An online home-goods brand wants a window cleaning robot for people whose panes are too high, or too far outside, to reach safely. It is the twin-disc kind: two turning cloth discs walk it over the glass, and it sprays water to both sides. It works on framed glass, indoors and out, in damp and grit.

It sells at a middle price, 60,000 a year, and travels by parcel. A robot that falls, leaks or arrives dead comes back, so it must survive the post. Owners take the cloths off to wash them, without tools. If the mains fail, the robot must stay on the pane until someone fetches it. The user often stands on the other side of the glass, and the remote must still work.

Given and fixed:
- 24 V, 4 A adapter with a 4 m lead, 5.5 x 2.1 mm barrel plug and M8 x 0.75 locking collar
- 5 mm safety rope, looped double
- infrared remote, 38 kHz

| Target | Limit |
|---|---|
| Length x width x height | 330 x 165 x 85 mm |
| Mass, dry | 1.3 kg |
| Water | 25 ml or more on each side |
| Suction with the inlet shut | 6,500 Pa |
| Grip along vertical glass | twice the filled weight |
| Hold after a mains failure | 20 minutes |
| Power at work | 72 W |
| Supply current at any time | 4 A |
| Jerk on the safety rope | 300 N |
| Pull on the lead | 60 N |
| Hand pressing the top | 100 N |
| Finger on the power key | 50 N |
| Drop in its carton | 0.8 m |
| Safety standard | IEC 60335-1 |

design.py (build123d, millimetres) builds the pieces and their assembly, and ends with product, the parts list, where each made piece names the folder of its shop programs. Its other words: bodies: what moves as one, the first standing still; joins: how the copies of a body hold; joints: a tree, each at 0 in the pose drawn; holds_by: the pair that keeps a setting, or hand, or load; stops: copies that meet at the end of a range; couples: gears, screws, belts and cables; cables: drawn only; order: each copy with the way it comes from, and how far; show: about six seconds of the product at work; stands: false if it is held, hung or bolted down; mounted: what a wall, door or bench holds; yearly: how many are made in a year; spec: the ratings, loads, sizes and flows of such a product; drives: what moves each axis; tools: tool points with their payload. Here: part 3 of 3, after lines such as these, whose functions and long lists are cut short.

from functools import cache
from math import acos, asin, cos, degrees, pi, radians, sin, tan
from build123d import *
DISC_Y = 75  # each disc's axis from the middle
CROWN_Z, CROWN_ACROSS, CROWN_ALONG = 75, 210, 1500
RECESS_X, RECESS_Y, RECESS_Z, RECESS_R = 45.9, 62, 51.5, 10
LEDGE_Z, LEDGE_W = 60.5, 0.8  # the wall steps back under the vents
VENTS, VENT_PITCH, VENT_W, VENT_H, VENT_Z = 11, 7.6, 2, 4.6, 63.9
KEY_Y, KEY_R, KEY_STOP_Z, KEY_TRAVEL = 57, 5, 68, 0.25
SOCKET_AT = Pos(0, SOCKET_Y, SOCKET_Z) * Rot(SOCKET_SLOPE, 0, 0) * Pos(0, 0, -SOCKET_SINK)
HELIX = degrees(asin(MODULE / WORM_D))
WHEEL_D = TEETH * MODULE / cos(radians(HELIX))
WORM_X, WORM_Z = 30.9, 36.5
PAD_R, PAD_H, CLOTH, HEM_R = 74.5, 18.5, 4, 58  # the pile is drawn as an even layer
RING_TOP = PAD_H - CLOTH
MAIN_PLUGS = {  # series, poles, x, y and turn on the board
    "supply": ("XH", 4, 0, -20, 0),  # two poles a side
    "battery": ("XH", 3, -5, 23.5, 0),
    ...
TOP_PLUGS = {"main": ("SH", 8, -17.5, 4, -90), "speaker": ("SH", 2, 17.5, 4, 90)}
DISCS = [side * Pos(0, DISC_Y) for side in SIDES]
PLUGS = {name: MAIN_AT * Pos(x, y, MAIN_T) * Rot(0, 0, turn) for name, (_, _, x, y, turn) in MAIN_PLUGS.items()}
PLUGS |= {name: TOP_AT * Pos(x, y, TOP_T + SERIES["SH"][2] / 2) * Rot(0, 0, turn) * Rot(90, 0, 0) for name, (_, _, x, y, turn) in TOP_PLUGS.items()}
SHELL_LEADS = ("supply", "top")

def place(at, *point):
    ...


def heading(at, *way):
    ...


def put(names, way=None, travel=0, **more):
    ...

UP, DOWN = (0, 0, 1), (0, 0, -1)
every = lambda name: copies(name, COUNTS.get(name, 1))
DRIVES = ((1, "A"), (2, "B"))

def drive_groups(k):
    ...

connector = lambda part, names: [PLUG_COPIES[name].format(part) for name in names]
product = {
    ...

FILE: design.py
    "order": [
        put("Base-1"),
        put(every("Cover dowel"), UP, 10),
        put("Belly receiver-1", UP, 30),
        *drive_groups(1),
        *drive_groups(2),
        put("@motor 1", UP, 30),
        put("@motor 2", UP, 30),
        *[put(f"@shaft {k}", UP, 40, lead=pi * WHEEL_D / tan(radians(HELIX)), at=place(DISCS[k - 1], 0, 0, WORM_Z)) for k, _ in DRIVES],
        {"group": "impeller", "steps": [put("Impeller-1"), put("Impeller shroud-1", DOWN, 10)]},
        # Before the hood goes on, the fan is run in its own bearings and the impeller's land is milled until 0.05 g mm are left (G6.3).
        {"group": "fan", "steps": [put("Fan mount-1"), put(["Fan motor-1", "Fan rotor-1"], DOWN, 35), put(every("Fan motor screw"), UP, 20), put("@impeller", UP, 15)]},
        {"group": "cover", "steps": [put("Plenum cover-1"), put("Plenum gasket-1", DOWN, 10), put("Fan gasket-1", UP, 10)]},
        put("@cover", UP, 30),
        put(every("Cover screw"), UP, 30),
        put("@fan", UP, 35),
        put("Fan hood-1", UP, 15),
        put(every("Fan screw"), UP, 22),
        put("@tank 1", UP, 45),
        put("@tank 2", UP, 45),
        put("Rope pin-1", UP, 15),
        put("Battery pad-1", UP, 10),
        put("Battery-1", UP, 15),
        put("Battery guard-1", UP, 10),
        {"group": "main board", "steps": [put("Main board-1"), put(["Pressure sensor-1", *connector("header", MAIN_PLUGS)], UP, 10)]},
        put("@main board", UP, 20),
        put(every("Main board screw"), UP, 18),
        put("Pressure tube-1", in_place="threaded"),
        put(connector("plug", [name for name in MAIN_PLUGS if name not in SHELL_LEADS]), UP, 12),
        {"group": "top board", "steps": [
            put("Top board-1"),
            put(["Switch-1", "Switch plunger-1"], UP, 5),
            put(connector("header", TOP_PLUGS), UP, 5),
            *[put(connector("plug", [name]), heading(PLUGS[name], 0, 0, 1), 8) for name in TOP_PLUGS]]},
        {"group": "shell", "steps": [
            put("Shell-1"),
            put("Top panel-1", UP, 10),
            put("DC socket-1", heading(SOCKET_AT, 0, 0, -1), 15),
            put("Socket nut-1", heading(SOCKET_AT, 0, 0, 1), 12),
            put(["Speaker-1", "Power key-1", "Blue light guide-1", "Yellow light guide-1", "Red light guide-1"], DOWN, 42),
            put("@top board", DOWN, 36),
            put(every("Top board screw"), DOWN, 36)]},
        put(connector("plug", SHELL_LEADS), UP, 12),
        put("@shell", UP, 40),
        put(every("Shell screw"), DOWN, 28),
        put(every("Filler cap"), UP, 10),
        put(every("Disc seal"), DOWN, 10),
        put(every("Vaned disc"), DOWN, 15),
        put(every("Disc washer"), DOWN, 10),
        put(every("Disc screw"), DOWN, 15),
        put("@mop 1", DOWN, 22),
        put("@mop 2", DOWN, 22),
    ],
    "show": [
        {"move": {"key": KEY_TRAVEL}, "seconds": 0.3},
        {"move": {"key": 0}, "seconds": 0.2},
        {"light": True, "move": {"fan": 1440}, "seconds": 0.7},
        {"move": {"disc B": 35, "disc A": 360, "fan": 4320}, "seconds": 1.3},
        {"move": {"disc B": -35, "disc A": -360, "fan": 9360}, "seconds": 2.3},
        {"move": {"disc B": 0, "disc A": 0, "fan": 12240}, "seconds": 1.3},
    ],
    "stands": False,
    "mounted": ["Pad-2"],
    "spec": {
        "size": [2 * PAD_R, 2 * (DISC_Y + PAD_R), CROWN_Z],
        "grams": 1140,
        "volts": 24,
        "watts": 72,
        "loads": [
            {"on": "Rope pin-1", "newtons": 300, "way": [0, -1, 0]},  # the jerk of a fall into the safety rope
            {"on": "DC socket-1", "newtons": 60, "way": [0, -1, 0], "at": place(SOCKET_AT, 0, 0, 6)},  # a pull on the lead
            {"on": "Top panel-1", "newtons": 100, "way": DOWN, "at": [0, 0, CROWN_Z]},  # a hand that sets it on the pane
            {"on": "Power key-1", "newtons": 50, "way": DOWN},
        ],
        "flows": [{"of": "air", "bar": 0.065, "in": [35, y, (CLOTH + RING_TOP) / 2], "out": [RECESS_X - LEDGE_W - 1, 0, VENT_Z]} for y in (DISC_Y, -DISC_Y)],  # with the inlet shut
    },
}
